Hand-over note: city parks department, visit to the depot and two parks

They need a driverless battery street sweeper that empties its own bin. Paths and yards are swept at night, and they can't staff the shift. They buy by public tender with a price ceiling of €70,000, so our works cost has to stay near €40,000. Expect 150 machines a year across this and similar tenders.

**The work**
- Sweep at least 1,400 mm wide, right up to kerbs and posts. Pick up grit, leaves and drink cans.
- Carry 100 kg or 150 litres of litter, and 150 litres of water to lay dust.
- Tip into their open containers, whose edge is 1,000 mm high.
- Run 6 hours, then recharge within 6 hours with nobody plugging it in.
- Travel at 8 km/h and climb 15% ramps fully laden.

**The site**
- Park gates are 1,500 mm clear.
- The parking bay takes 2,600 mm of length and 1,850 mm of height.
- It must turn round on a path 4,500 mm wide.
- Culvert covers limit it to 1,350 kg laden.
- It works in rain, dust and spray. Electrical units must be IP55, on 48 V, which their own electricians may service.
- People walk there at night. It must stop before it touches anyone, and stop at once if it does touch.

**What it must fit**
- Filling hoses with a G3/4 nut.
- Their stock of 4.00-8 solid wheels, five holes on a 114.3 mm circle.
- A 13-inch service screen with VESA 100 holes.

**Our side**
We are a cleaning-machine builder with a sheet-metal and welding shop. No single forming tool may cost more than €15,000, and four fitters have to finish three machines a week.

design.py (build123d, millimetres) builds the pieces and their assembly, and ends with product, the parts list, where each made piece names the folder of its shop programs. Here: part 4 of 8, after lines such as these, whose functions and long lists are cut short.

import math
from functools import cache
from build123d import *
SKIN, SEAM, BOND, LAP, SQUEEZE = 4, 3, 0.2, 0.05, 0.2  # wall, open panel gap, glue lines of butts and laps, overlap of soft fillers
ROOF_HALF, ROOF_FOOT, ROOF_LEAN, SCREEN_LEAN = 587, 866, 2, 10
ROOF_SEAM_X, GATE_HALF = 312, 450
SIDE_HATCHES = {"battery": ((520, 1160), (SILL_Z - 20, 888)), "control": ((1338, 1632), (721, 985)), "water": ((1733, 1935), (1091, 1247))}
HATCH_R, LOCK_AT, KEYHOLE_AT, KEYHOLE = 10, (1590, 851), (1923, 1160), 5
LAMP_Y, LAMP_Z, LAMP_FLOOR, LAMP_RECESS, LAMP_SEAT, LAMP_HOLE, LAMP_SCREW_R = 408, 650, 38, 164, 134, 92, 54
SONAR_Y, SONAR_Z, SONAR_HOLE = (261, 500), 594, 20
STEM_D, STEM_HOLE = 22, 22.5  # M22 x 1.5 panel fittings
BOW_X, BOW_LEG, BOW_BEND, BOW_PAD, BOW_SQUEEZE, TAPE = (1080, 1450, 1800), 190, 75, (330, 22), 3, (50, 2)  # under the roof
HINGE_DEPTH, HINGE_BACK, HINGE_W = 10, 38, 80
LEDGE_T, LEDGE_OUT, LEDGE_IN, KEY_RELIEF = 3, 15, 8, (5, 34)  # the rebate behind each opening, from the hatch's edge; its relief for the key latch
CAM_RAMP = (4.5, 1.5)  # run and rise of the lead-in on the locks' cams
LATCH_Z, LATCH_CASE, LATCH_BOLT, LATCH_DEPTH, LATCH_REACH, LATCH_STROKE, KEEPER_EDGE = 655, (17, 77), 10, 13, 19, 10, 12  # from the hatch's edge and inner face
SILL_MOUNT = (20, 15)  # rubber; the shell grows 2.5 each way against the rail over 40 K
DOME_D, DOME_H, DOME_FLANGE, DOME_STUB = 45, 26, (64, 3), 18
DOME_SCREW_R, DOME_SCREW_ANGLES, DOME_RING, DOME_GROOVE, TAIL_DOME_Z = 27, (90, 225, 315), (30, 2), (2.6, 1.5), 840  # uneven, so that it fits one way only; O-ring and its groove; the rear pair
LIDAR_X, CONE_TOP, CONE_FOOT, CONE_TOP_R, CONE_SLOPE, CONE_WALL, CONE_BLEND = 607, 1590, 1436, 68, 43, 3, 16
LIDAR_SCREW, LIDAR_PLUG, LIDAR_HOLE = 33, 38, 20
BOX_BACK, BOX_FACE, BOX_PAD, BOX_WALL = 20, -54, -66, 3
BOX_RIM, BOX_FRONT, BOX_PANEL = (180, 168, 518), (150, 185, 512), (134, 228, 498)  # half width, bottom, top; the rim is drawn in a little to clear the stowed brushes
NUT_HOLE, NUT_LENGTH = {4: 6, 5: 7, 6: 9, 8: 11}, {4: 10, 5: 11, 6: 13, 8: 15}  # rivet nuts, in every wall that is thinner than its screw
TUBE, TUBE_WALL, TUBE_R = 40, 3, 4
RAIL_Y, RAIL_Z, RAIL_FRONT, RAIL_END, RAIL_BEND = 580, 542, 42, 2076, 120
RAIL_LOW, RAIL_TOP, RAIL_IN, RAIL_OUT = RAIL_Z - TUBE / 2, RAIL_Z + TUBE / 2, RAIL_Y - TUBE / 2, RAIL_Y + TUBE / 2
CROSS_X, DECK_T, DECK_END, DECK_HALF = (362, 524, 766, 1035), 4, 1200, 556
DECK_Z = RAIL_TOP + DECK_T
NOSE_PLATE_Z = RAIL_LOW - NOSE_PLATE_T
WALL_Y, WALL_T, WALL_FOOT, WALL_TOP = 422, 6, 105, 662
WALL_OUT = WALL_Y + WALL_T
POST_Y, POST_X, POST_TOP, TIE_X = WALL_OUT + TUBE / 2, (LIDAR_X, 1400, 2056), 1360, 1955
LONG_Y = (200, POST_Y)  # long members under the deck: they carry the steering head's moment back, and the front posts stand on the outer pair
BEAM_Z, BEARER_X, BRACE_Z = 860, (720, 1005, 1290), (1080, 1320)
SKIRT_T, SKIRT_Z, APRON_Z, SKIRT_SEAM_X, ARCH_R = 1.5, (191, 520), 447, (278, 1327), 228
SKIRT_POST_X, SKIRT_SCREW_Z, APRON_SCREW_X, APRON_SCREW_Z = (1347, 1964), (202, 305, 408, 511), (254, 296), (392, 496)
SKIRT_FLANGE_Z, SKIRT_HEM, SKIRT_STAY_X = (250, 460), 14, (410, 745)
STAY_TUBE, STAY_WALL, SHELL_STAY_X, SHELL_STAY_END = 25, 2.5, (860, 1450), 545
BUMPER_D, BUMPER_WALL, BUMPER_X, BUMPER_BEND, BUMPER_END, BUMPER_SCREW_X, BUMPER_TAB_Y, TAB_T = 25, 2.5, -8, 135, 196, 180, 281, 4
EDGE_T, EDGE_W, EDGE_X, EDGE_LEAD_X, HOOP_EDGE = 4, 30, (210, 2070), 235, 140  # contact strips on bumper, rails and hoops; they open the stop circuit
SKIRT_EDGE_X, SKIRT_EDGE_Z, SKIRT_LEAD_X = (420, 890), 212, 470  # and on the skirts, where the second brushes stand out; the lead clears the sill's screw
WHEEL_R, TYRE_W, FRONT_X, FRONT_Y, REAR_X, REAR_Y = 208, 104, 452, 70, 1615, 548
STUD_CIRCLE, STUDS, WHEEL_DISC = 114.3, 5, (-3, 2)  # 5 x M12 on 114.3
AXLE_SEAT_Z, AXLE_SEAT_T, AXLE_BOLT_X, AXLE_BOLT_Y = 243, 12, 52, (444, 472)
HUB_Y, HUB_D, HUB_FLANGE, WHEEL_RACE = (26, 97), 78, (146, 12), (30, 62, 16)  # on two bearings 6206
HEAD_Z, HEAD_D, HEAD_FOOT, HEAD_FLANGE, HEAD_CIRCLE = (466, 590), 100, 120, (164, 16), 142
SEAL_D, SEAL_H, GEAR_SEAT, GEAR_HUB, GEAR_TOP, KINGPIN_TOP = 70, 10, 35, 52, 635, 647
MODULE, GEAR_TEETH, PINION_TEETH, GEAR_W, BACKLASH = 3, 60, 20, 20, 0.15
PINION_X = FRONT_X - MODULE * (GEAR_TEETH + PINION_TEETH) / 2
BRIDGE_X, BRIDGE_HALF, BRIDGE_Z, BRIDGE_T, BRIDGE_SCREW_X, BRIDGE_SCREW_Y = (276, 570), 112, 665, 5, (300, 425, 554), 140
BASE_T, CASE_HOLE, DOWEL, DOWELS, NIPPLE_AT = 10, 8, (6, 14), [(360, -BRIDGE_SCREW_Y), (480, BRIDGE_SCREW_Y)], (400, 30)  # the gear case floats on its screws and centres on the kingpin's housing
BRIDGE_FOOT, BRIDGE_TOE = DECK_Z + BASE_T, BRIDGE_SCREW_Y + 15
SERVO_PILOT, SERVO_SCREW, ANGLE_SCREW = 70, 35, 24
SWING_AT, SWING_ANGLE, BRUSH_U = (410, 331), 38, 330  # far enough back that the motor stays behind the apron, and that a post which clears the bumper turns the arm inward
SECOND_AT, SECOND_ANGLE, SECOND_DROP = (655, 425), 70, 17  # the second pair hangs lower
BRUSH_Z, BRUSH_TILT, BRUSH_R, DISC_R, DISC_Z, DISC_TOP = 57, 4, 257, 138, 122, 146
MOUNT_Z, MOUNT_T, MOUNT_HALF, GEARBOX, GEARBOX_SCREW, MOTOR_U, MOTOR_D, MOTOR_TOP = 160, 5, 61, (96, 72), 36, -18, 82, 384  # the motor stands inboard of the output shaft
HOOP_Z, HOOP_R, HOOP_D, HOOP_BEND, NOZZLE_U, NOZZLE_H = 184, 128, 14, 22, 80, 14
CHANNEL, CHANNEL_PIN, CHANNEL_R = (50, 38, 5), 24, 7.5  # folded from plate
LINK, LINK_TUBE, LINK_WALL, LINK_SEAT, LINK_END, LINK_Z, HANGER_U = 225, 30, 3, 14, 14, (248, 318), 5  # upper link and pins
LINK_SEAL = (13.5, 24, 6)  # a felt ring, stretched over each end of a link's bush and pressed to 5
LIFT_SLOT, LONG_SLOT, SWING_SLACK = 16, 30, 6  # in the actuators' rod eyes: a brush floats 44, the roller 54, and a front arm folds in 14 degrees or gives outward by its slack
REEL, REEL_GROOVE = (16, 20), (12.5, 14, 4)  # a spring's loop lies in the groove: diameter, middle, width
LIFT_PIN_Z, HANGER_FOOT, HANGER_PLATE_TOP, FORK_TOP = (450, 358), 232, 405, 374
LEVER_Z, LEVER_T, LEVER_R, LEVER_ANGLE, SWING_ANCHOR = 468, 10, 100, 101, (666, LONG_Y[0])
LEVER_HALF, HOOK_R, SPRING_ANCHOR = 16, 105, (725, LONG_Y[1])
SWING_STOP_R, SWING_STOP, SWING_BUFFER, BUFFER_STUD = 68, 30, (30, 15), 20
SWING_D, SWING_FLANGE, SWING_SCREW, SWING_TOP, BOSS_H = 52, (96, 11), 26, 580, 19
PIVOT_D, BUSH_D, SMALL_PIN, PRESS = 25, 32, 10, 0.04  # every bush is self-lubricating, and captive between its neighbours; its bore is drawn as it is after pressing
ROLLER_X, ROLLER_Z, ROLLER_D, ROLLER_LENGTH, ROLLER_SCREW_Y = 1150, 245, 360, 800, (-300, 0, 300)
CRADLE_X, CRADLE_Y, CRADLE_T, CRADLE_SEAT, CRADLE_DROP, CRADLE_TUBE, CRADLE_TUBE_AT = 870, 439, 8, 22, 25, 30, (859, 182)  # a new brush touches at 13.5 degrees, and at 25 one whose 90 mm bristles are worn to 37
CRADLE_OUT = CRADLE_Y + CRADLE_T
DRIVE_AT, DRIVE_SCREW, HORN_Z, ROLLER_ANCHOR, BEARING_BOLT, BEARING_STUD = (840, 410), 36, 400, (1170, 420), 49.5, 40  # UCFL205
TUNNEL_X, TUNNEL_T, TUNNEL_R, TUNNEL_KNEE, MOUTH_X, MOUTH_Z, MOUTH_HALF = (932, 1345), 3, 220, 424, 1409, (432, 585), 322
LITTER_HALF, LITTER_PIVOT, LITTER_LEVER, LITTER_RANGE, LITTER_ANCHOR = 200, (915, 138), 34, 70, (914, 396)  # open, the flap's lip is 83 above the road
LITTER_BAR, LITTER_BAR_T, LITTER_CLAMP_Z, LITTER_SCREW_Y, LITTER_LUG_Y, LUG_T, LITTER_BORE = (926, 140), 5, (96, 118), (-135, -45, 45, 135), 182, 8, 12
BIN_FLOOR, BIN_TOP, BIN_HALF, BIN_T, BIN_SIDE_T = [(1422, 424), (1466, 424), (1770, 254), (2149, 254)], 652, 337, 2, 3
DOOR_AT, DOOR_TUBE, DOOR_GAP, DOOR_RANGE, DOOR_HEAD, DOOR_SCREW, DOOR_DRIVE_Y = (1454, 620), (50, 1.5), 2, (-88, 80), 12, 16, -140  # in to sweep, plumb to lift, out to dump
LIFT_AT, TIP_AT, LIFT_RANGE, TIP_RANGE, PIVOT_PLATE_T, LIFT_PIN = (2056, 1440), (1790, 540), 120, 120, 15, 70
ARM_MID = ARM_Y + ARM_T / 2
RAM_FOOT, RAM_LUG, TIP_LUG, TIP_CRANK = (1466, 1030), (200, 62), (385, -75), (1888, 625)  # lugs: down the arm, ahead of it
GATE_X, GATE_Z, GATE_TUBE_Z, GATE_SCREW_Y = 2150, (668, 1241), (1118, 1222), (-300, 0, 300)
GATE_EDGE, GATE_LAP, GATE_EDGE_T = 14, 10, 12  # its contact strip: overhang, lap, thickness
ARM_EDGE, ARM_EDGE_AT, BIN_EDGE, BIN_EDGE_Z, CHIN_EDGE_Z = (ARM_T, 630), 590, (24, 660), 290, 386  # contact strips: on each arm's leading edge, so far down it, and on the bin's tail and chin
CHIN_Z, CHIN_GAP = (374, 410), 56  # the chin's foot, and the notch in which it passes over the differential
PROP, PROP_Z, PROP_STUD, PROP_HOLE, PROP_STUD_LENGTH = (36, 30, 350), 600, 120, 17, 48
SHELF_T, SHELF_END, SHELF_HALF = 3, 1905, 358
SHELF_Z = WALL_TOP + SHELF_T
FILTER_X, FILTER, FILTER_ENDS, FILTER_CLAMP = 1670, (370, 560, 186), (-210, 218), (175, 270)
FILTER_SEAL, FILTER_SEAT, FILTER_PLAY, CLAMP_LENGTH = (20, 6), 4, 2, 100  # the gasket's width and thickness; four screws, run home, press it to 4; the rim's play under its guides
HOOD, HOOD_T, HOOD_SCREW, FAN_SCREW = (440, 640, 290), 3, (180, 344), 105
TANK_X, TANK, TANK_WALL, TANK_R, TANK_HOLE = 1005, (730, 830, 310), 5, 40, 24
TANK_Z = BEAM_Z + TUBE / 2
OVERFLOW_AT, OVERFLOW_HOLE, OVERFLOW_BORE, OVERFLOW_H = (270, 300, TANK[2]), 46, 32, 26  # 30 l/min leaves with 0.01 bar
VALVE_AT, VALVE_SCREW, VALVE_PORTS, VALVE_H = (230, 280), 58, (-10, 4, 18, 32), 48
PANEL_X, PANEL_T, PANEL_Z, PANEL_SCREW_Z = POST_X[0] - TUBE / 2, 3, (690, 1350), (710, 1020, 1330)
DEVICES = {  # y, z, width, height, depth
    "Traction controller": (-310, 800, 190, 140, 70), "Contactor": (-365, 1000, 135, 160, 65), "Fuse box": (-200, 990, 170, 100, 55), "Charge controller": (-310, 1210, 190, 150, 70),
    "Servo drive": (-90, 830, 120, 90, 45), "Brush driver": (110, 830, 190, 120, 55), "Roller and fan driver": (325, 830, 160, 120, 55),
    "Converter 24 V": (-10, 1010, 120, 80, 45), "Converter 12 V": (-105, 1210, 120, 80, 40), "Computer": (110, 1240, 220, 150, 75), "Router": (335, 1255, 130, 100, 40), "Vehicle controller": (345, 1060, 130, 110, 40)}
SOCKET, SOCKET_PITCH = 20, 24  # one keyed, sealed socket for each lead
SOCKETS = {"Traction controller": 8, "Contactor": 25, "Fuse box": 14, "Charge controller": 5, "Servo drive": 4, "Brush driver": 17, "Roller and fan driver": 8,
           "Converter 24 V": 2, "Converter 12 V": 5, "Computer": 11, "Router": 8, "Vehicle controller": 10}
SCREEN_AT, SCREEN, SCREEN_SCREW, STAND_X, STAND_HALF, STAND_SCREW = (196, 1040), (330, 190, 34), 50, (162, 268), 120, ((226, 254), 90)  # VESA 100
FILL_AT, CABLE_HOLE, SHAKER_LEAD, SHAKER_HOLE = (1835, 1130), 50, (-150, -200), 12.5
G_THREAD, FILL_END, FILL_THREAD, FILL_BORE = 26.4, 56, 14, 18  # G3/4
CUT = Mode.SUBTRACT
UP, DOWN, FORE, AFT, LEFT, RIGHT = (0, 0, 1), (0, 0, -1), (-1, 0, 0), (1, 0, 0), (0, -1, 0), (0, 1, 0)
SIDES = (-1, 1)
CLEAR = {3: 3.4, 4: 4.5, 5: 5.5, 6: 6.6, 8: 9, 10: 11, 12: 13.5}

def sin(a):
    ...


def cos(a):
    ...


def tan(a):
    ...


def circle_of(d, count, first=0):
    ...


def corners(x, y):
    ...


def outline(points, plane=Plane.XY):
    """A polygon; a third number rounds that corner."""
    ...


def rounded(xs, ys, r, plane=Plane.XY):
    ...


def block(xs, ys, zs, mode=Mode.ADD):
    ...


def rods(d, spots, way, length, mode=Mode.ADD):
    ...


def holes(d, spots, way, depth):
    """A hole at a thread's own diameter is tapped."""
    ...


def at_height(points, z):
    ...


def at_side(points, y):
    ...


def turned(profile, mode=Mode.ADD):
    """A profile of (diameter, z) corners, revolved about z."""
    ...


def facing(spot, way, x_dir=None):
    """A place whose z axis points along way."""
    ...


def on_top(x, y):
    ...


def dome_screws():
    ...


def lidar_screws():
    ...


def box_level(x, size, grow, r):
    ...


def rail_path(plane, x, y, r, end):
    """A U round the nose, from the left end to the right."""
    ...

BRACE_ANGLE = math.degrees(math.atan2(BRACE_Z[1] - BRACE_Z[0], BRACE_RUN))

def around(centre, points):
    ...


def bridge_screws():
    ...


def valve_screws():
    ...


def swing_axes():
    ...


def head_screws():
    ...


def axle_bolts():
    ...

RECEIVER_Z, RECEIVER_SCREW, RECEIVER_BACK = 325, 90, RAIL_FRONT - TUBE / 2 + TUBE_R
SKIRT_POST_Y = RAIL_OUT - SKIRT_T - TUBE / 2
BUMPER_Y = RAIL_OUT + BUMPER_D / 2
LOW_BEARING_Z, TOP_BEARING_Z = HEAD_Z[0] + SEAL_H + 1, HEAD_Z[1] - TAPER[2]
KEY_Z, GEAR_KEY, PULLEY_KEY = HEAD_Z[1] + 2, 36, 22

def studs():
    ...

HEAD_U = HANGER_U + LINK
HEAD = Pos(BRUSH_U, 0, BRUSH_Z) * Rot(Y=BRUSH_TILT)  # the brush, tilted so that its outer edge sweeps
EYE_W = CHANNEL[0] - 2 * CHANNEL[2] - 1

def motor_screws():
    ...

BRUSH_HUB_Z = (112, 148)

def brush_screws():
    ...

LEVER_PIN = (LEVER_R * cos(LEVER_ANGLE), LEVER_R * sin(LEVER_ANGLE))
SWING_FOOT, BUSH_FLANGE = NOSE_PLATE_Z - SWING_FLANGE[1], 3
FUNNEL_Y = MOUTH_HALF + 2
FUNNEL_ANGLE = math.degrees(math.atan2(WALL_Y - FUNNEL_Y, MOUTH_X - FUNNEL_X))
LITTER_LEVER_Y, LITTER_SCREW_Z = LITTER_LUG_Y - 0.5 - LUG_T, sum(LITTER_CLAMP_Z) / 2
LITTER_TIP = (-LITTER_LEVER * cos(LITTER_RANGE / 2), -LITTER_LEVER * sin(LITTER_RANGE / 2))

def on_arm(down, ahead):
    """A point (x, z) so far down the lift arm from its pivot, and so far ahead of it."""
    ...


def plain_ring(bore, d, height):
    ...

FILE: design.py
def make_water_valve():
    """Shut without current, so that the tank does not drain through the pump; one inlet, and an outlet for each nozzle."""
    with BuildPart() as valve:
        block((-VALVE_SCREW - 9, VALVE_SCREW + 9), (-16, 16), (0, 4))
        block((-46, 44), (-15, 15), (0, 32))
        rods(26, [(-32, 0, 32)], UP, 36)
        rods(10, [(-32, 0, 18)], RIGHT, 32)
        rods(6, [(x, 0, 0) for x in VALVE_PORTS], UP, VALVE_H)
        holes(CLEAR[6], at_height(valve_screws(), 0), UP, 4)
    return valve.part


TANK_GROMMET = [(TANK_HOLE - 2, -TANK_WALL - 5), (TANK_HOLE + 3, -TANK_WALL - 0.3), (TANK_HOLE + 1, -TANK_WALL - 0.3), (TANK_HOLE + 1, 0)]  # squeezed 0.5 all round, with a lip behind the wall


def make_tank_fitting():
    """A hose barb in a rubber grommet."""
    with BuildPart() as fitting:
        turned([(10, -TANK_WALL - 5), *TANK_GROMMET, (34, 0), (34, 4), (16, 4), (16, 22), (10, 22)])
    return fitting.part


def make_drain_cock():
    with BuildPart() as cock:
        turned([(12, -TANK_WALL - 5), *TANK_GROMMET, (34, 0), (34, 4), (26, 4), (26, 34), (16, 34), (16, 50), (12, 50)])
        rods(8, [(10, 0, 20)], AFT, 12)
        block((20, 24), (-20, 20), (15, 25))
    return cock.part


def make_overflow_elbow():
    """It also vents the tank."""
    d, grow = OVERFLOW_BORE + 6, OVERFLOW_HOLE - TANK_HOLE
    with BuildPart() as elbow:
        turned([(0, -TANK_WALL - 5), *[(size + grow, z) for size, z in TANK_GROMMET], (56, 0), (56, 4), (d + 4, 4), (d + 4, OVERFLOW_H + d / 2 + 2), (0, OVERFLOW_H + d / 2 + 2)])
        rods(d, [(0, 0, OVERFLOW_H)], RIGHT, 50)
        holes(OVERFLOW_BORE + 2, [(0, 0, OVERFLOW_H + d / 2 - 1)], DOWN, 80)
        holes(OVERFLOW_BORE, [(0, 0, OVERFLOW_H)], RIGHT, 50)
    return elbow.part


def make_level_sensor():
    with BuildPart() as sensor:
        turned([(0, -280), (14, -280), (14, -TANK_WALL - 5), *TANK_GROMMET, (44, 0), (44, 16), (12, 16), (12, 24), (0, 24)])
    return sensor.part


def make_fill_valve():
    """A hose's nut screws onto its G3/4 inlet, ISO 228; the stud behind it only holds it. The valve's seat is not drawn."""
    end, neck = FILL_END, FILL_END - FILL_THREAD
    with BuildPart() as valve:
        turned([(0, -28), (G_THREAD, -28), (G_THREAD, 0), (44, 0), (44, 30), (32, 30), (32, neck), (G_THREAD, neck), (G_THREAD, end), (FILL_BORE, end), (FILL_BORE, 8), (0, 8)])
        rods(16, [(FILL_BORE / 2, 0, 15)], AFT, 45 - FILL_BORE / 2)  # outlet, outside the frame and clear of the lift cylinder
        holes(11, [(0, 0, 15)], AFT, 45)
        block((-15, 15), (18, 58), (2, 29))  # the solenoid, which the level probe shuts
    return valve.part


def make_fill_nut():
    return hex_nut(G_THREAD, 34, 6)


def make_fill_cap():
    with BuildPart() as cap:  # keeps dust out of the inlet, and seats on its end
        turned([(G_THREAD, 2 - FILL_THREAD), (33, 2 - FILL_THREAD), (33, 4, 1.5), (0, 4), (0, 0), (G_THREAD, 0)])
    return cap.part

def make_receiver():
    with BuildPart() as coil:
        extrude(rounded((-125, 125), (-110, 110), 20), RECEIVER_BACK - BOX_FACE - BOX_WALL - BOND / 2, dir=UP)
        holes(6, at_height(corners(RECEIVER_SCREW, RECEIVER_SCREW), 0), UP, 14)
        rods(24, [(0, 60, 0)], DOWN, 18)
    return coil.part


def sockets(name):
    """In rows from the device's lower edge up."""
    _, _, width, height, _ = DEVICES[name]
    row = min(SOCKETS[name], (width - 6) // SOCKET_PITCH)
    return [((k % row - (row - 1) / 2) * SOCKET_PITCH, 15 - height / 2 + k // row * SOCKET_PITCH) for k in range(SOCKETS[name])]


def device(name):
    """A cased unit with two ears, cooling ribs, and its sockets on its face."""
    _, _, width, height, depth = DEVICES[name]
    with BuildPart() as unit:
        extrude(rounded((-width / 2, width / 2), (-height / 2, height / 2), 5), depth, dir=UP)
        block((-16, 16), (-height / 2 - 17, height / 2 + 17), (0, 3))
        for k in range(-2, 3):
            block((k * width / 7 - 2, k * width / 7 + 2), (sockets(name)[-1][1] + 14, height / 2), (depth - 6, depth), CUT)
        rods(SOCKET, at_height(sockets(name), depth), UP, 8)
        holes(CLEAR[5], [(0, side * (height / 2 + 9), 0) for side in SIDES], UP, 3)
    return unit.part


def make_touch_screen():
    width, height, depth = SCREEN
    with BuildPart() as screen:
        extrude(rounded((-width / 2, width / 2), (-height / 2, height / 2), 8), depth, dir=UP)
        block((14 - width / 2, width / 2 - 14), (14 - height / 2, height / 2 - 14), (depth - 1, depth), CUT)
        holes(4, at_height(corners(SCREEN_SCREW, SCREEN_SCREW), 0), UP, 10)
        rods(16, [(-145, 0, 0)], DOWN, 12)
    return screen.part


# ---------------------------------------------------------------- Bought: sensors, lamps and fittings; the panel's face is z = 0

def make_lidar():
    with BuildPart() as lidar:
        turned([(0, 0), (132, 0), (132, 3), (142, 6, 3), (142, 32, 5), (128, 38), (90, 48, 90), (0, 50)])
        holes(5, at_height(lidar_screws(), 0), UP, 12)
        rods(14, [(-LIDAR_PLUG, 0, 0)], DOWN, 18)
    return lidar.part


def on_stem(profile, length=18):
    """A fitting on an M22 x 1.5 stem."""
    with BuildPart() as fitting:
        turned([(0, -length), (STEM_D, -length), (STEM_D, 0), *profile])
    return fitting.part


def make_camera():
    return on_stem([(28, 0), (28, 2), (18, 2), (16, 6, 5), (0, 6)])


def make_cone_camera():
    return on_stem([(46, 0), (42, 5, 2), (36, 5), (24, 1.5), (18, 1.5), (16, 6, 5), (0, 6)])


def make_antenna():
    return on_stem([(116, 0), (116, 8, 3), (76, 26, 20), (0, 26)])


def make_radio_antenna():
    return on_stem([(156, 0), (156, 4, 2), (110, 14, 60), (0, 14)])


def make_stop_button():
    return on_stem([(30, 0), (30, 10), (22, 10), (22, 16), (40, 16), (40, 26, 6), (0, 26)], 40)


def make_tail_lamp():
    return on_stem([(70, 0), (70, 16, 10), (0, 16)])


def make_warning_lamp():
    return on_stem([(56, 0), (56, 8), (48, 20, 6), (0, 20)])


def edge_section(d, plane):
    """A contact strip that hugs the +x side of a round of this diameter."""
    with BuildSketch(plane) as section:
        with Locations((EDGE_T, 0)):
            Circle(d / 2)
        Circle(d / 2, mode=CUT)
        Rectangle(2 * d, 0.8 * d, mode=Mode.INTERSECT)
        split(bisect_by=Plane.YZ)
    return section.sketch


def make_bumper_edge():
    end = BUMPER_SCREW_X - 12
    with BuildPart() as edge:
        sweep(edge_section(BUMPER_D, Plane((end, -BUMPER_Y, 0), x_dir=LEFT, z_dir=FORE)), rail_path(Plane.XY, BUMPER_X, BUMPER_Y, BUMPER_BEND, end))
    return edge.part


def make_hoop_edge():
    start = Plane(Vector(cos(HOOP_EDGE / 2), -sin(HOOP_EDGE / 2)) * HOOP_R, x_dir=(cos(HOOP_EDGE / 2), -sin(HOOP_EDGE / 2), 0), z_dir=(sin(HOOP_EDGE / 2), cos(HOOP_EDGE / 2), 0))
    with BuildPart() as edge:
        revolve(edge_section(HOOP_D, start), Axis.Z, HOOP_EDGE)
    return edge.part


def flat_edge(xs):
    with BuildPart() as edge:
        extrude(outline([(-EDGE_W / 2, 0), (EDGE_W / 2, 0), (EDGE_W / 2, EDGE_T, 3), (-EDGE_W / 2, EDGE_T, 3)], Plane.YZ.offset(xs[0])), xs[1] - xs[0], dir=AFT)
    return edge.part


def make_rail_edge():
    return flat_edge(EDGE_X)


def make_skirt_edge():
    return flat_edge(SKIRT_EDGE_X)


def make_receiver_pad():
    """The raised panel on the receiver's cover is the foremost face of the machine; it trips after 1 and gives 8."""
    with BuildPart() as pad:
        loft([box_level(BOX_FACE, BOX_PANEL, 4, 12), box_level(BOX_PAD, BOX_PANEL, 0, 8)])
        fillet(pad.faces().sort_by(Axis.X)[0].edges(), 4)
    return pad.part


def make_cover_edge():
    """Overhangs the rear cover all round, where it closes against the body and the bin."""
    out, low, top, width = GATE_HALF - SEAM - 1, GATE_Z[0] - GATE_LAP, GATE_Z[1] + GATE_EDGE, GATE_EDGE + GATE_LAP
    with BuildPart() as edge:
        extrude(rounded((-out, out), (low, top), 6, Plane.YZ), GATE_EDGE_T, dir=AFT)
        extrude(rounded((width - out, out - width), (low + width, top - width), 0, Plane.YZ), GATE_EDGE_T, dir=AFT, mode=CUT)
    return edge.part


def straight_edge(width, length):
    """A contact strip along x, on its back."""
    with BuildPart() as edge:
        extrude(outline([(-width / 2, 0), (width / 2, 0), (width / 2, GATE_EDGE_T, 8), (-width / 2, GATE_EDGE_T, 8)], Plane.YZ), length / 2, both=True)
    return edge.part


def make_arm_edge():
    return straight_edge(*ARM_EDGE)


def make_bin_edge():
    return straight_edge(*BIN_EDGE)


CHIN_EDGE = BIN_HALF - 4 - CHIN_GAP


def make_chin_edge():
    return straight_edge(BIN_EDGE[0], CHIN_EDGE)


def make_shelf_edge():
    """On the shelf's rear edge, under which the bin's top runs home."""
    t, under = GATE_EDGE_T, -EDGE_T
    with BuildPart() as edge:
        extrude(outline([(-t, under), (t, under, 3), (t, SHELF_T, 3), (0, SHELF_T), (0, 0), (-t, 0)], Plane.XZ), SHELF_HALF - 10, both=True)
    return edge.part


def make_lead_bush():
    with BuildPart() as bush:  # lines a contact strip's way through the rail
        turned([(4.4, -TUBE), (CLEAR[6] - 0.6, -TUBE), (CLEAR[6] + PRESS, 0.6 - TUBE), (CLEAR[6] + PRESS, 0), (10, 0), (10, 1.5), (4.4, 1.5)])
    return bush.part


def make_isolator():
    with BuildPart() as switch:
        add(on_stem([(64, 0), (64, 20, 4), (0, 20)], 36))
        block((-6, 6), (-28, 28), (20, 38))
    return switch.part


def make_charge_socket():
    return on_stem([(32, 0), (32, 3), (28, 3), (28, 22, 3), (0, 22)], 36)


def make_power_button():
    return on_stem([(28, 0), (28, 3), (18, 3), (18, 5), (0, 5)], 36)


def make_battery_gauge():
    return on_stem([(29, 0), (29, 12, 2), (0, 12)], 36)


def make_stem_nut():
    return hex_nut(STEM_D, 27, 5)


def snap_in(profile):
    """A fitting whose barb catches behind the panel."""
    with BuildPart() as fitting:
        turned([(0, -SKIN - 14), (SONAR_HOLE - 2, -SKIN - 14), (SONAR_HOLE + 1, -SKIN - 0.8), (SONAR_HOLE - 0.2, -SKIN - 0.8), (SONAR_HOLE - 0.2, 0), *profile])
    return fitting.part


def grommet(hole, bore, wall):
    with BuildPart() as ring:
        turned([(bore, -wall - 4), (hole - 2, -wall - 4), (hole + 1, -wall - 0.3), (hole - 0.2, -wall - 0.3), (hole - 0.2, 0), (hole + 6, 0), (hole + 6, 2.5, 1), (bore, 2.5)])
    return ring.part


def make_deck_grommet():
    return grommet(CABLE_HOLE, CABLE_HOLE - 6, DECK_T)


def make_hood_grommet():
    return grommet(SHAKER_HOLE, 6.2, HOOD_T)


def make_shell_buffer():
    plug, reach = STAY_TUBE - 2 * STAY_WALL + 1, ROOF_HALF - SKIN - (POST_TOP + TUBE / 2 - ROOF_FOOT) * tan(ROOF_LEAN) + 1 - SHELL_STAY_END
    with BuildPart() as buffer:  # the roof presses 1 into it
        turned([(0, -15), (plug - 3, -15), (plug, -12), (plug, 0), (STAY_TUBE, 0), (STAY_TUBE - 3, reach, 5), (0, reach)])
    return buffer.part


def make_sill_mount():
    d, height = SILL_MOUNT
    with BuildPart() as mount:
        turned([(0, 0), (d, 0), (d, height), (6, height), (6, height + WALL_T), (0, height + WALL_T)])
        holes(6, [(0, 0, 0)], UP, 9)
    return mount.part


def make_wing_nut():
    with BuildPart() as wing:  # DIN 315
        turned([(6, 0), (13, 0), (11, 8), (6, 8)])
        for side in SIDES:
            block((side * 4.5, side * 16), (-1.25, 1.25), (3, 16))
    return wing.part


def make_sonar():
    return snap_in([(36, 0), (33, 4, 2), (24, 4), (23, 3), (0, 3)])


def make_dome_sensor():
    (flange, t), middle, (width, depth) = DOME_FLANGE, sum(DOME_RING), DOME_GROOVE
    with BuildPart() as sensor:
        turned([(0, -DOME_STUB), (16, -DOME_STUB), (16, 0), (middle - width, 0), (middle - width, depth), (middle + width, depth), (middle + width, 0), (flange, 0), (flange, t, 0.5), (DOME_D, t), (DOME_D, DOME_H, 21), (0, DOME_H)])
        holes(CLEAR[4], at_height(dome_screws(), 0), UP, t)
    return sensor.part


def make_dome_ring():
    with BuildPart() as ring:
        Torus(sum(DOME_RING) / 2, DOME_RING[1] / 2)
    return ring.part


def make_side_marker():
    with BuildPart() as marker:
        add(snap_in([(0, 0)]))
        with BuildSketch():
            Ellipse(35, 22)
        extrude(amount=3)
        block((-9, 9), (-12, 12), (1, 3), CUT)
        holes(3, [(side * 17, 0, 3) for side in SIDES], DOWN, 1)
    return marker.part


def make_marker_lens():
    with BuildPart() as lens:
        block((-9, 9), (-12, 12), (1, 3.5))
    return lens.part


def make_headlight():
    with BuildPart() as lamp:
        turned([(0, -44), (LAMP_HOLE - 20, -44), (LAMP_HOLE - 2, -26), (LAMP_HOLE - 2, 0), (126, 0), (126, 13, 7), (96, 13, 6), (92, 4), (0, 4)])
        holes(4, at_height(circle_of(2 * LAMP_SCREW_R, 3, 90), 0), UP, 9)
    return lamp.part


def make_headlight_lens():
    with BuildPart() as lens:
        turned([(0, 4), (90, 4), (90, 6), (56, 6), (50, 17, 14), (0, 17)])
    return lens.part


def make_hinge_base():
    """Concealed torque hinge: its pin is the x axis, the panel lies at z = HINGE_DEPTH, the opening toward -y."""
    half = HINGE_W / 2
    with BuildPart() as base:
        block((-half, half), (-22, 12), (HINGE_DEPTH - 3, HINGE_DEPTH))
        block((-20, 20), (-22, -14), (4, HINGE_DEPTH))
        block((-28, 28), (4, 8), (-16, HINGE_DEPTH))
        for side in SIDES:
            block((side * 20.1, side * 28), (-6, 6), (-6, HINGE_DEPTH))
        rods(4, [(-24, 0, 0)], AFT, 48)
    return base.part


def make_hinge_arm():
    neck = HINGE_BACK + 22
    with BuildPart() as arm:
        with BuildSketch(Plane.YZ):
            Circle(neck + 4)
            Circle(neck - 4, mode=CUT)
            Polygon((4, -80), (4, HINGE_DEPTH - 2), (-80, HINGE_DEPTH - 2), (-80, -80), align=None, mode=Mode.INTERSECT)
            with Locations((0, -neck / 2)):
                Rectangle(8, neck)
            Circle(3.99)
            Circle(2.02, mode=CUT)
        extrude(amount=20, both=True)
        block((-HINGE_W / 2, HINGE_W / 2), (-neck - 18, -neck + 12), (HINGE_DEPTH - 3, HINGE_DEPTH))
    return arm.part


def make_lock_barrel():
    with BuildPart() as barrel:
        turned([(12.1, -14), (STEM_D, -14), (STEM_D, 0), (28, 0), (26, 2), (12.1, 2)])
    return barrel.part


def make_lock_plug():
    with BuildPart() as plug:
        rods(12, [(0, 0, 2)], DOWN, 16.1)
        block((-0.8, 0.8), (-4, 4), (-4, 2), CUT)
        block((-4, 4), (-4, 4), (-16.9, -14))
        holes(5, [(0, 0, -17)], UP, 10)
    return plug.part


def cam_nose(reach, length, half, back):
    """Sections of a cam's tip: its ramps ride up behind the ledge, and draw the hatch onto its seal."""
    top, (run, rise) = -SKIN - LEDGE_T - 0.4, CAM_RAMP
    return [rounded((reach - length, reach - inset), (inset - half, half - inset), 0, Plane.XY.offset(z)) for z, inset in ((back, 0), (top - rise, 0), (top, run))]


def make_lock_cam():
    reach = SIDE_HATCHES["control"][0][1] - LOCK_AT[0] + 16
    with BuildPart() as cam:  # on the plug's 8 mm square
        block((-9, reach), (-9, 9), (-17, -14.1))
        loft(cam_nose(reach, 11, 9, -17), ruled=True)
        block((-4.02, 4.02), (-4.02, 4.02), (-17, -14), CUT)
    return cam.part


def make_latch_case():
    """Slam latch: the panel's inner face is z = 0, the hatch's edge y = 0, the opening toward -y."""
    (near, far), half, middle = LATCH_CASE, LATCH_BOLT / 2, -LATCH_DEPTH
    with BuildPart() as case:
        block((-25, 25), (near, far), (-2.5, 0))
        block((-15, 15), (near, far), (middle - half - 5, 0))
        block((-half - 4, half + 4), (-LEDGE_IN + 1, near), (middle - half - 4, middle + half + 4))
        block((-half - 0.1, half + 0.1), (-LEDGE_IN, near + 20 + LATCH_STROKE), (middle - half - 0.1, middle + half + 0.1), CUT)
    return case.part


def make_latch_bolt():
    """Its spring, which is inside the case, shoots it; the keeper rides over its bevel as the hatch is pushed shut."""
    half, tail = LATCH_BOLT / 2, LATCH_CASE[0] + 20
    with BuildPart() as bolt:
        extrude(outline([(tail, -half), (tail, half), (LATCH_BOLT - 1 - LATCH_REACH, half), (-LATCH_REACH, 1 - half), (-LATCH_REACH, -half)], Plane.YZ).moved(Pos(Z=-LATCH_DEPTH)), half, both=True)
    return bolt.part


def make_latch_keeper():
    half, under = LATCH_BOLT / 2 + 1.5, -LATCH_DEPTH - LATCH_BOLT / 2 - 0.3
    with BuildPart() as keeper:  # a saddle on the hatch
        block((-24, 24), (-KEEPER_EDGE - 30, -KEEPER_EDGE), (-2.5, 0))
        block((-half - 4, half + 4), (-KEEPER_EDGE - 12, -KEEPER_EDGE), (under - 4, 0))
        block((-half, half), (-KEEPER_EDGE - 12, -KEEPER_EDGE), (under, 0), CUT)
    return keeper.part


def make_key_latch():
    back = -SKIN - BOND / 2
    with BuildPart() as latch:  # behind the water hatch's keyhole
        with BuildSketch(Plane.XY.offset(back)):
            SlotOverall(50, 14, rotation=90)
        extrude(amount=-2.5)
        rods(14, [(0, 0, back)], DOWN, 12 + back)
        holes(8.1, [(0, 0, back)], DOWN, 12)
    return latch.part


def make_key_latch_cam():
    reach = SIDE_HATCHES["water"][0][1] - KEYHOLE_AT[0] + LEDGE_OUT - 1
    with BuildPart() as cam:
        rods(8, [(0, 0, -SKIN - 0.3)], DOWN, 10)
        block((-6, reach), (-6, 6), (-15, -12.1))
        loft(cam_nose(reach, 9, 6, -15), ruled=True)
        hex_socket(4, -SKIN, 6)
    return cam.part


def make_release_knob():
    return on_stem([(30, 0), (30, 4), (12, 4), (12, 18), (34, 20), (34, 30, 4), (0, 30)], 36)


# ---------------------------------------------------------------- Bought: fasteners

def hex_nut(d, flats, height):
    with BuildPart() as nut:
        with BuildSketch():
            RegularPolygon(flats / 2, 6, major_radius=False)
            Circle(d / 2, mode=CUT)
        extrude(amount=height)
    return nut.part


def hex_socket(flats, top, depth):
    with BuildSketch(Plane.XY.offset(top)) as socket:
        RegularPolygon(flats / 2, 6, major_radius=False)
    extrude(socket.sketch, depth, dir=DOWN, mode=CUT)


CAP_HEADS = {3: (5.5, 2.5), 4: (7, 3), 5: (8.5, 4), 6: (10, 5), 8: (13, 6), 10: (16, 8), 12: (18, 10), 16: (24, 14)}
BUTTON_HEADS, HEX_HEADS = {4: (7.6, 2.2, 2.5), 5: (9.5, 2.75, 3), 6: (10.5, 3.3, 4)}, {8: (13, 5.3)}
SHOULDERS = {10: (8, 13, 16, 7, 5), 16: (12, 18, 24, 11, 8), 20: (16, 22, 30, 14, 10), 25: (20, 27, 36, 16, 12)}  # thread, its length, head, its height, key
NUTS = {"ISO4032": {12: (18, 10.8)}, "ISO7040": {8: (13, 9.2), 12: (18, 14.4), 16: (24, 19.6), 20: (30, 24)}}
WASHERS = {"ISO7089": {12: (13, 24, 2.5)}, "ISO7093": {6: (6.4, 18, 1.6), 8: (8.4, 24, 2), 12: (13, 37, 3), 16: (17, 50, 3)}}


@cache
def fastener(standard, d, length=0):
    """A screw's origin is under its head, and its shank points down; nuts and washers stand on z = 0."""
    if standard in NUTS:
        return hex_nut(d, *NUTS[standard][d])
    if standard in WASHERS:
        return plain_ring(*WASHERS[standard][d])
    if standard == "STANDOFF":
        return plain_ring(d, 4.2, length)
    with BuildPart() as screw:
        if standard == "ISO4762":
            head, key = CAP_HEADS[d]
            turned([(0, -length), (d, -length), (d, 0), (head, 0), (head, d), (0, d)])
            hex_socket(key, d, d / 2)
        elif standard == "ISO7380":
            head, height, key = BUTTON_HEADS[d]
            turned([(0, -length), (d, -length), (d, 0), (head, 0), (head, 0.5), (0.8 * head, 0.6 * height), (0.45 * head, height), (0, height)])
            hex_socket(key, height, height / 2)
        elif standard == "ISO4017":
            add(hex_nut(d, *HEX_HEADS[d]))
            rods(d, [(0, 0, -length)], UP, length + HEX_HEADS[d][1])
        elif standard == "ISO7379":
            thread, reach, head, height, key = SHOULDERS[d]
            turned([(0, -length - reach), (thread, -length - reach), (thread, -length), (d - 0.04, -length), (d - 0.04, 0), (head, 0), (head, height), (0, height)])
            hex_socket(key, height, height / 2)
        elif standard == "RIVET NUT":  # as set in a wall so thick; its countersunk lip is drawn flush
            body, end = NUT_HOLE[d], -NUT_LENGTH[d]
            turned([(d, 0), (d, end), (body, end), (body, -length - 1.5), (body + 3, -length - 1.5), (body + 3, -length), (body, -length), (body, 0)])
        elif standard in ("ROD", "DOWEL"):
            rods(d + 0.012 * (standard == "DOWEL"), [(0, 0, 0)], DOWN, length)  # m6
        else:  # ISO4026
            rods(d, [(0, 0, 0)], DOWN, length)
            hex_socket(d / 2, 0, d / 2)
    return screw.part


# ---------------------------------------------------------------- Where every copy stands

HERE = Location()


def shifted(*spots):
    return [Pos(*spot) for spot in spots]


def screwed(spots, way, frame=HERE):
    """Places whose z axis points along way: out of the hole, for a screw."""
    return [frame * facing(spot, way) for spot in spots]


def both_sides(points, y, way=1):
    """Places at points (x, z) on the left and then on the right, facing outward, or inward if way is -1."""
    return [facing((x, side * y, z), (0, side * way, 0), AFT) for side in SIDES for x, z in points]


def plates(y, t, x=0, z=0):
    """A plate t thick on each side, its inner face at y."""
    return shifted((x, -y - t, z), (x, y, z))


def aimed(start, end, pin):
    """Case and rod of an actuator that pushes from start to end, between pins that lie along pin."""
    way = (Vector(end) - Vector(start)).normalized()
    return [Plane(spot, x_dir=way, z_dir=way.cross(Vector(pin))).location for spot in (start, end)]


def unit_frame(x, y, z, angle):
    return Pos(x, y, z) * Rot(Z=180 - math.copysign(angle, y))


SECOND_AXIS = (SECOND_AT[0] + BRUSH_U * cos(SECOND_ANGLE), SECOND_AT[1] - BRUSH_U * sin(SECOND_ANGLE))
UNITS = [unit_frame(x, side * y, z, angle) for (x, y), z, angle in ((SWING_AT, 0, SWING_ANGLE), (SECOND_AXIS, -SECOND_DROP, SECOND_ANGLE)) for side in SIDES]
UNIT_NAMES = ["left front brush", "right front brush", "left second brush", "right second brush"]
UNIT_PINS, LIFT_PINS = [(u, z) for u in (HANGER_U, HEAD_U) for z in LINK_Z], list(zip((HANGER_U, HEAD_U), LIFT_PIN_Z))
HEADS = [unit * HEAD for unit in UNITS]
SWING_Z = LEVER_Z + LEVER_T + 12.5
SWING_STOPS = [unit * Pos(-LEVER_HALF - SWING_BUFFER[1], -side * SWING_STOP_R, LEVER_Z + LEVER_T / 2) for unit, side in zip(UNITS, SIDES)]
ACTUATOR_Y = CRADLE_OUT + 12.5
PINION = Pos(PINION_X, 0, 0) * Rot(Z=180 / PINION_TEETH)
ROLLER = facing((ROLLER_X, 0, ROLLER_Z), RIGHT, DOWN)
DRIVE = facing((DRIVE_AT[0], 0, DRIVE_AT[1]), RIGHT, FORE)
FRONT_WHEELS, REAR_WHEELS = both_sides([(FRONT_X, WHEEL_R)], 0), both_sides([(REAR_X, WHEEL_R)], 0)
LONG_ACTUATORS = [*[((SWING_ANCHOR[0], side * SWING_ANCHOR[1], SWING_Z), tuple((unit * Pos(LEVER_PIN[0], side * LEVER_PIN[1], SWING_Z)).position), (0, 0, side)) for side, unit in zip(SIDES, UNITS)],
                  ((ROLLER_ANCHOR[0], -ACTUATOR_Y, ROLLER_ANCHOR[1]), (CRADLE_X, -ACTUATOR_Y, HORN_Z), LEFT)]
RAMS = [(*at_side([RAM_FOOT, on_arm(*RAM_LUG)], side * ARM_MID), RIGHT) for side in SIDES]
TIP_RAM = (*at_side([on_arm(*TIP_LUG), TIP_CRANK], -ARM_MID), RIGHT)
FLAP_ACTUATOR = (*at_side([LITTER_ANCHOR, *around(LITTER_PIVOT, [LITTER_TIP])], 0.5 + EYE_W / 2 - LITTER_LEVER_Y), LEFT)
LIFT_REELS = [unit * facing((u, -side * CHANNEL[0] / 2, z), (0, -side, 0)) for unit, side in zip(UNITS, 2 * SIDES) for u, z in LIFT_PINS]
SWING_REELS = [reel for unit, side in zip(UNITS, SIDES) for reel in (facing((SPRING_ANCHOR[0], side * SPRING_ANCHOR[1], RAIL_LOW - BOSS_H), DOWN), unit * Pos(0, -side * HOOK_R, LEVER_Z + LEVER_T))]
LIFT_SPRINGS, SWING_SPRINGS = [[(*[tuple((reel * Pos(Z=REEL_GROOVE[1])).position) for reel in pair], tuple(Plane(pair[0]).z_dir)) for pair in zip(reels[::2], reels[1::2])] for reels in (LIFT_REELS, SWING_REELS)]
DOOR = facing((DOOR_AT[0], 0, DOOR_AT[1]), RIGHT, AFT)
FILTER_BASE, FILTER_PLACE, TANK_BASE = Pos(FILTER_X, 0, SHELF_Z), Pos(FILTER_X, 0, SHELF_Z + FILTER_SEAT), Pos(TANK_X, 0, TANK_Z)


def on_panel(y, z, out=0):
    return facing((PANEL_X - PANEL_T - out, y, z), FORE, LEFT)


def chassis_places():
    top, beside = POST_TOP + TUBE / 2, (WALL_OUT + RAIL_IN) / 2
    bows = shifted(*[(x, 0, round(on_top(x, 0).origin.Z) - SKIN - BOW_PAD[1] + BOW_SQUEEZE) for x in BOW_X])
    prop = Pos(POST_X[2] - TUBE / 2 - PROP[0] / 2, POST_Y - PROP_HOLE, PROP_Z + PROP[2] / 2)
    return {
        "Perimeter rail": shifted((0, 0, RAIL_Z)),
        "Cross member": shifted(*[(x, 0, RAIL_Z) for x in CROSS_X]),
        **{name: shifted(*[(0, side * y, RAIL_Z) for y in LONG_Y for side in SIDES]) for name in ("Front long member", "Rear long member")},
        "Nose plate": shifted((0, 0, NOSE_PLATE_Z)),
        "Side wall": plates(WALL_Y, WALL_T),
        "Outrigger": shifted(*[(x, side * beside, RAIL_Z) for side in SIDES for x in POST_X[1:]]),
        "Tunnel hood": [HERE],
        "Tunnel ramp": [HERE],
        "Funnel plate": [Pos(MOUTH_X, side * FUNNEL_Y) * Rot(Z=-side * FUNNEL_ANGLE) * Pos(Y=-TUNNEL_T * (side > 0)) for side in SIDES],
        "Litter lug": plates(LITTER_LUG_Y, LUG_T, *LITTER_PIVOT),
        "Litter bracket": plates(LITTER_LEVER_Y, LUG_T, *LITTER_ANCHOR)[:1],
        "Mouth frame": shifted((MOUTH_X, 0, 0)),
        "Deck": shifted((0, 0, RAIL_TOP)),
        "Filter shelf": shifted((0, 0, WALL_TOP)),
        "Axle seat": [Pos(REAR_X, 0, AXLE_SEAT_Z) * Rot(Z=turn) for turn in (180, 0)],
        "Gusset": [Pos(REAR_X + end * 78, side * WALL_OUT, AXLE_SEAT_Z + AXLE_SEAT_T) * Rot(Z=90 - side * 90) for side in SIDES for end in SIDES],
        "Anchor boss": [*screwed([(SWING_ANCHOR[0], side * SWING_ANCHOR[1], RAIL_LOW) for side in SIDES], DOWN), *screwed(at_side([ROLLER_ANCHOR], -WALL_OUT), LEFT),
                        *screwed([(SPRING_ANCHOR[0], side * SPRING_ANCHOR[1], RAIL_LOW) for side in SIDES], DOWN)],
        "Swing stop": SWING_STOPS,
        "Fixed hanger": [unit * Pos(X=HANGER_U) for unit in UNITS[2:]],
        "Skirt post": shifted(*[(x, side * SKIRT_POST_Y, 0) for side in SIDES for x in SKIRT_POST_X]),
        "Skirt tab": plates(RAIL_OUT - SKIRT_T - WALL_T, WALL_T),
        "Skirt stay": shifted(*[(x, side * (RAIL_OUT - SKIRT_T - STAY_TUBE / 2), 0) for side in SIDES for x in SKIRT_STAY_X]),
        "Shell stay": both_sides([(x, top) for x in SHELL_STAY_X], POST_Y + TUBE / 2),
        "Shell buffer": both_sides([(x, top) for x in SHELL_STAY_X], SHELL_STAY_END),
        "Receiver plate": shifted((RECEIVER_BACK, 0, 0)),
        "Front post": shifted(*[(POST_X[0], side * POST_Y, 0) for side in SIDES]),
        "Rear post": shifted(*[(x, side * POST_Y, RAIL_TOP) for side in SIDES for x in POST_X[1:]]),
        "Tank beam": shifted(*[(0, side * POST_Y, BEAM_Z) for side in SIDES]),
        "Brace": [Pos(sum(POST_X[1:]) / 2, side * POST_Y, sum(BRACE_Z) / 2) * Rot(Y=-BRACE_ANGLE) for side in SIDES],
        "Top rail": shifted(*[(POST_X[0] - TUBE / 2, side * POST_Y, top) for side in SIDES]),
        "Cross bar": shifted(*[(x, 0, BEAM_Z) for x in BEARER_X], (POST_X[1], 0, RAM_FOOT[1]), (POST_X[0], 0, top), (TIE_X, 0, top)),
        "Ram lug": shifted(*[ram[0] for ram in RAMS]),
        "Pivot plate": plates(WALL_OUT - PIVOT_PLATE_T, PIVOT_PLATE_T, *LIFT_AT) + plates(WALL_OUT - LIFT_PIN, PIVOT_PLATE_T, *LIFT_AT),
        "Roof bow": bows,
        "Bow pad": bows,
        "Prop stud": screwed([(PROP[0] / 2 - PROP_STUD_LENGTH, PROP_HOLE, side * PROP_STUD) for side in SIDES], FORE, prop),
        "Service prop": [prop],
        "Wing nut": [prop * facing((-PROP[0] / 2, PROP_HOLE, side * PROP_STUD), FORE, UP) for side in SIDES],
        "Mast": shifted((LIDAR_X, 0, POST_TOP + TUBE)),
        "Lidar plate": shifted((LIDAR_X, 0, CONE_TOP - CONE_WALL - WALL_T)),
        "Control panel": shifted((0, -POST_Y - TUBE / 2, 0)),
        "Fill bracket": shifted((FILL_AT[0], -POST_Y - TUBE / 2, FILL_AT[1])),
    }

def running_gear_places():
    king, flip = Pos(FRONT_X, 0, 0), Rot(X=180)
    low_bearing, top_bearing = [king * Pos(Z=LOW_BEARING_Z)], [king * Pos(Z=HEAD_Z[1]) * flip]
    wheel_bearings = [wheel * Pos(Z=y) for wheel in FRONT_WHEELS for y in (HUB_Y[0], HUB_Y[1] - WHEEL_RACE[2])]
    wheels = [wheel * Pos(Z=FRONT_Y) for wheel in FRONT_WHEELS] + [wheel * Pos(Z=REAR_Y) for wheel in REAR_WHEELS]
    on_discs = [wheel * Pos(x, y, WHEEL_DISC[1]) for wheel in wheels for x, y in studs()]
    pinion_foot = GEAR_TOP - GEAR_W - 4
    return {
        "Steering housing": [king],
        "Housing screw": screwed(at_height(head_screws(), NOSE_PLATE_Z - HEAD_FLANGE[1]), DOWN, king),
        "Kingpin cup": top_bearing,
        "Kingpin cone": top_bearing,
        "Kingpin foot cup": low_bearing,
        "Kingpin foot cone": low_bearing,
        "Kingpin seal": [king * Pos(Z=HEAD_Z[0])],
        "Kingpin": [king],
        "Wheel blade": [king * Pos(Z=WHEEL_R)],
        "Stub axle": FRONT_WHEELS[1:],
        "Gear key": [king * Pos(Z=KEY_Z)],
        "Steering gear": [king],
        "Kingpin nut": [king * Pos(Z=GEAR_TOP)],
        "Angle magnet": [king * Pos(Z=KINGPIN_TOP)],
        "Steering bridge": [HERE],
        "Bridge end": shifted((BRIDGE_X[0] + 7, 0, 0), (BRIDGE_X[1] - 7, 0, 0)),
        "Gear base": shifted((0, 0, DECK_Z)),
        "Case dowel": shifted(*at_height(DOWELS, BRIDGE_FOOT + BRIDGE_T)),
        "Grease nipple": shifted((*NIPPLE_AT, BRIDGE_Z)),
        "Bridge washer": screwed(at_height(bridge_screws(), BRIDGE_FOOT + BRIDGE_T), UP),
        "Bridge screw": screwed(at_height(bridge_screws(), BRIDGE_FOOT + BRIDGE_T + 1.6), UP),
        "Steering servo": shifted((PINION_X, 0, BRIDGE_Z)),
        "Steering output": [PINION * Pos(Z=BRIDGE_Z)],
        "Servo screw": screwed(at_height(around((PINION_X, 0), corners(SERVO_SCREW, SERVO_SCREW)), BRIDGE_Z + 10), UP),
        "Servo nut": screwed(at_height(around((PINION_X, 0), corners(SERVO_SCREW, SERVO_SCREW)), BRIDGE_Z - BRIDGE_T), DOWN),
        "Steering pinion": [PINION * Pos(Z=pinion_foot)],
        "Pinion washer": screwed([(PINION_X, 0, pinion_foot)], DOWN),
        "Pinion screw": screwed([(PINION_X, 0, pinion_foot - 2)], DOWN),
        "Angle sensor": [king * Pos(Z=BRIDGE_Z)],
        "Sensor screw": screwed([(FRONT_X, side * ANGLE_SCREW, BRIDGE_Z + 4) for side in SIDES], UP),
        "Wheel hub": FRONT_WHEELS,
        "Wheel bearing inner": wheel_bearings,
        "Wheel bearing outer": wheel_bearings,
        "Bearing spacer": [wheel * Pos(Z=HUB_Y[0] + WHEEL_RACE[2]) for wheel in FRONT_WHEELS],
        "Axle washer": [wheel * Pos(Z=HUB_Y[1]) for wheel in FRONT_WHEELS],
        "Axle screw": [wheel * Pos(Z=HUB_Y[1] + 3) for wheel in FRONT_WHEELS],
        "Axle housing": shifted((REAR_X, 0, WHEEL_R)),
        "Half shaft": REAR_WHEELS,
        "Axle bolt": screwed([(REAR_X + x, side * y, AXLE_SEAT_Z - 12) for side in SIDES for x, y in axle_bolts()], DOWN),
        "Tyre": wheels,
        "Rim": wheels,
        "Wheel bolt": on_discs[:2 * STUDS],
        "Wheel nut": on_discs[2 * STUDS:],
    }


def brush_places():
    front, cheek = UNITS[:2], CHANNEL[0] / 2
    lifts = [[unit * place for place in aimed((HANGER_U, 0, LIFT_PIN_Z[0]), (HEAD_U, 0, LIFT_PIN_Z[1]), RIGHT)] for unit in UNITS]
    longs = [aimed(*actuator) for actuator in LONG_ACTUATORS]
    under_heads = lambda points, z: [place for head in HEADS for place in screwed(at_height(points, z), DOWN, head)]
    return {
        "Swing housing": shifted(*at_height(swing_axes(), 0)),
        "Swing bush": [place for x, y in swing_axes() for place in (facing((x, y, SWING_FOOT), DOWN), Pos(x, y, SWING_TOP))],
        "Swing screw": [place for axis in swing_axes() for place in screwed(at_height(around(axis, corners(SWING_SCREW, SWING_SCREW)), SWING_FOOT), DOWN)],
        "Swing lever": [front[0] * Pos(Z=LEVER_Z + LEVER_T) * Rot(X=180), front[1] * Pos(Z=LEVER_Z)],
        "Swing spindle": front,
        "Swing buffer": [stop * facing((0, 0, 0), AFT) for stop in SWING_STOPS],
        "Swing hanger": [unit * Pos(X=HANGER_U) for unit in front],
        "Hanger plate": [unit * Pos(X=HANGER_U) for unit in UNITS],
        "Spindle washer": shifted(*at_height(swing_axes(), SWING_TOP + BUSH_FLANGE + 0.1)),
        "Spindle screw": shifted(*at_height(swing_axes(), SWING_TOP + BUSH_FLANGE + 3.1)),
        "Long actuator": [case for case, _ in longs],
        "Long actuator rod": [rod * Pos(X=shift) for (_, rod), shift in zip(longs, (SWING_SLACK, SWING_SLACK, LONG_SLOT))],  # the cradle leans on its slot's near end
        "Actuator pin": [facing(Vector(spot) + Vector(way) * 12.5, way) for (start, end, _), ways in zip(LONG_ACTUATORS, ((DOWN, UP), (DOWN, UP), (LEFT, LEFT))) for spot, way in zip((start, end), ways)],
        "Brush link": [unit * Pos(HANGER_U, 0, z) for unit in UNITS for z in LINK_Z],
        "Link bush": [unit * facing((u, 0, z), RIGHT) for unit in UNITS for z in LINK_Z for u in (HANGER_U, HEAD_U)],
        "Link seal": [unit * facing((u, side * (cheek - CHANNEL[2] + LINK_TUBE / 2 - LINK_SEAL[2]) / 2, z), (0, side, 0)) for unit in UNITS for z in LINK_Z for u in (HANGER_U, HEAD_U) for side in SIDES],
        "Link pin": [unit * facing((u, side * cheek, z), (0, side, 0)) for unit, side in zip(UNITS, 2 * SIDES) for u, z in UNIT_PINS],
        "Link nut": [unit * facing((u, -side * cheek, z), (0, -side, 0)) for unit, side in zip(UNITS, 2 * SIDES) for u, z in UNIT_PINS],
        "Spring reel": LIFT_REELS + SWING_REELS,
        "Spring pin": [reel * Pos(Z=REEL[1]) for reel in LIFT_REELS],
        "Spring nut": [reel * facing((0, 0, -CHANNEL[0]), DOWN) for reel in LIFT_REELS],
        "Hook pin": [reel * Pos(Z=REEL[1]) for reel in SWING_REELS],
        "Lift spring": [aimed(*spring)[0] for spring in LIFT_SPRINGS],
        "Swing spring": [aimed(*spring)[0] for spring in SWING_SPRINGS],
        "Lift actuator": [case for case, _ in lifts],
        "Lift actuator rod": [rod for _, rod in lifts],
        "Brush mount": HEADS,
        "Brush fork": [unit * Pos(X=HEAD_U) * Rot(Z=180) for unit in UNITS],
        "Guard hoop": [head * Pos(Z=HOOP_Z) for head in HEADS[:2]],
        "Hoop edge": [head * Pos(Z=HOOP_Z) for head in HEADS[:2]],
        "Brush motor": [head * Pos(Z=MOUNT_Z) for head in HEADS],
        "Brush shaft": [head * Pos(Z=MOUNT_Z) for head in HEADS],
        "Motor screw": under_heads(motor_screws(), MOUNT_Z - MOUNT_T),
        "Nozzle": [head * Pos(NOZZLE_U, 0, MOUNT_Z) for head in HEADS],
        "Nozzle screw": [head * Pos(NOZZLE_U, 0, MOUNT_Z + NOZZLE_H) for head in HEADS],
        "Brush hub": HEADS,
        "Hub washer": under_heads([(0, 0)], BRUSH_HUB_Z[0]),
        "Hub screw": under_heads([(0, 0)], BRUSH_HUB_Z[0] - 2),
        "Side brush": HEADS,
        "Brush screw": under_heads(brush_screws(), DISC_Z),
    }
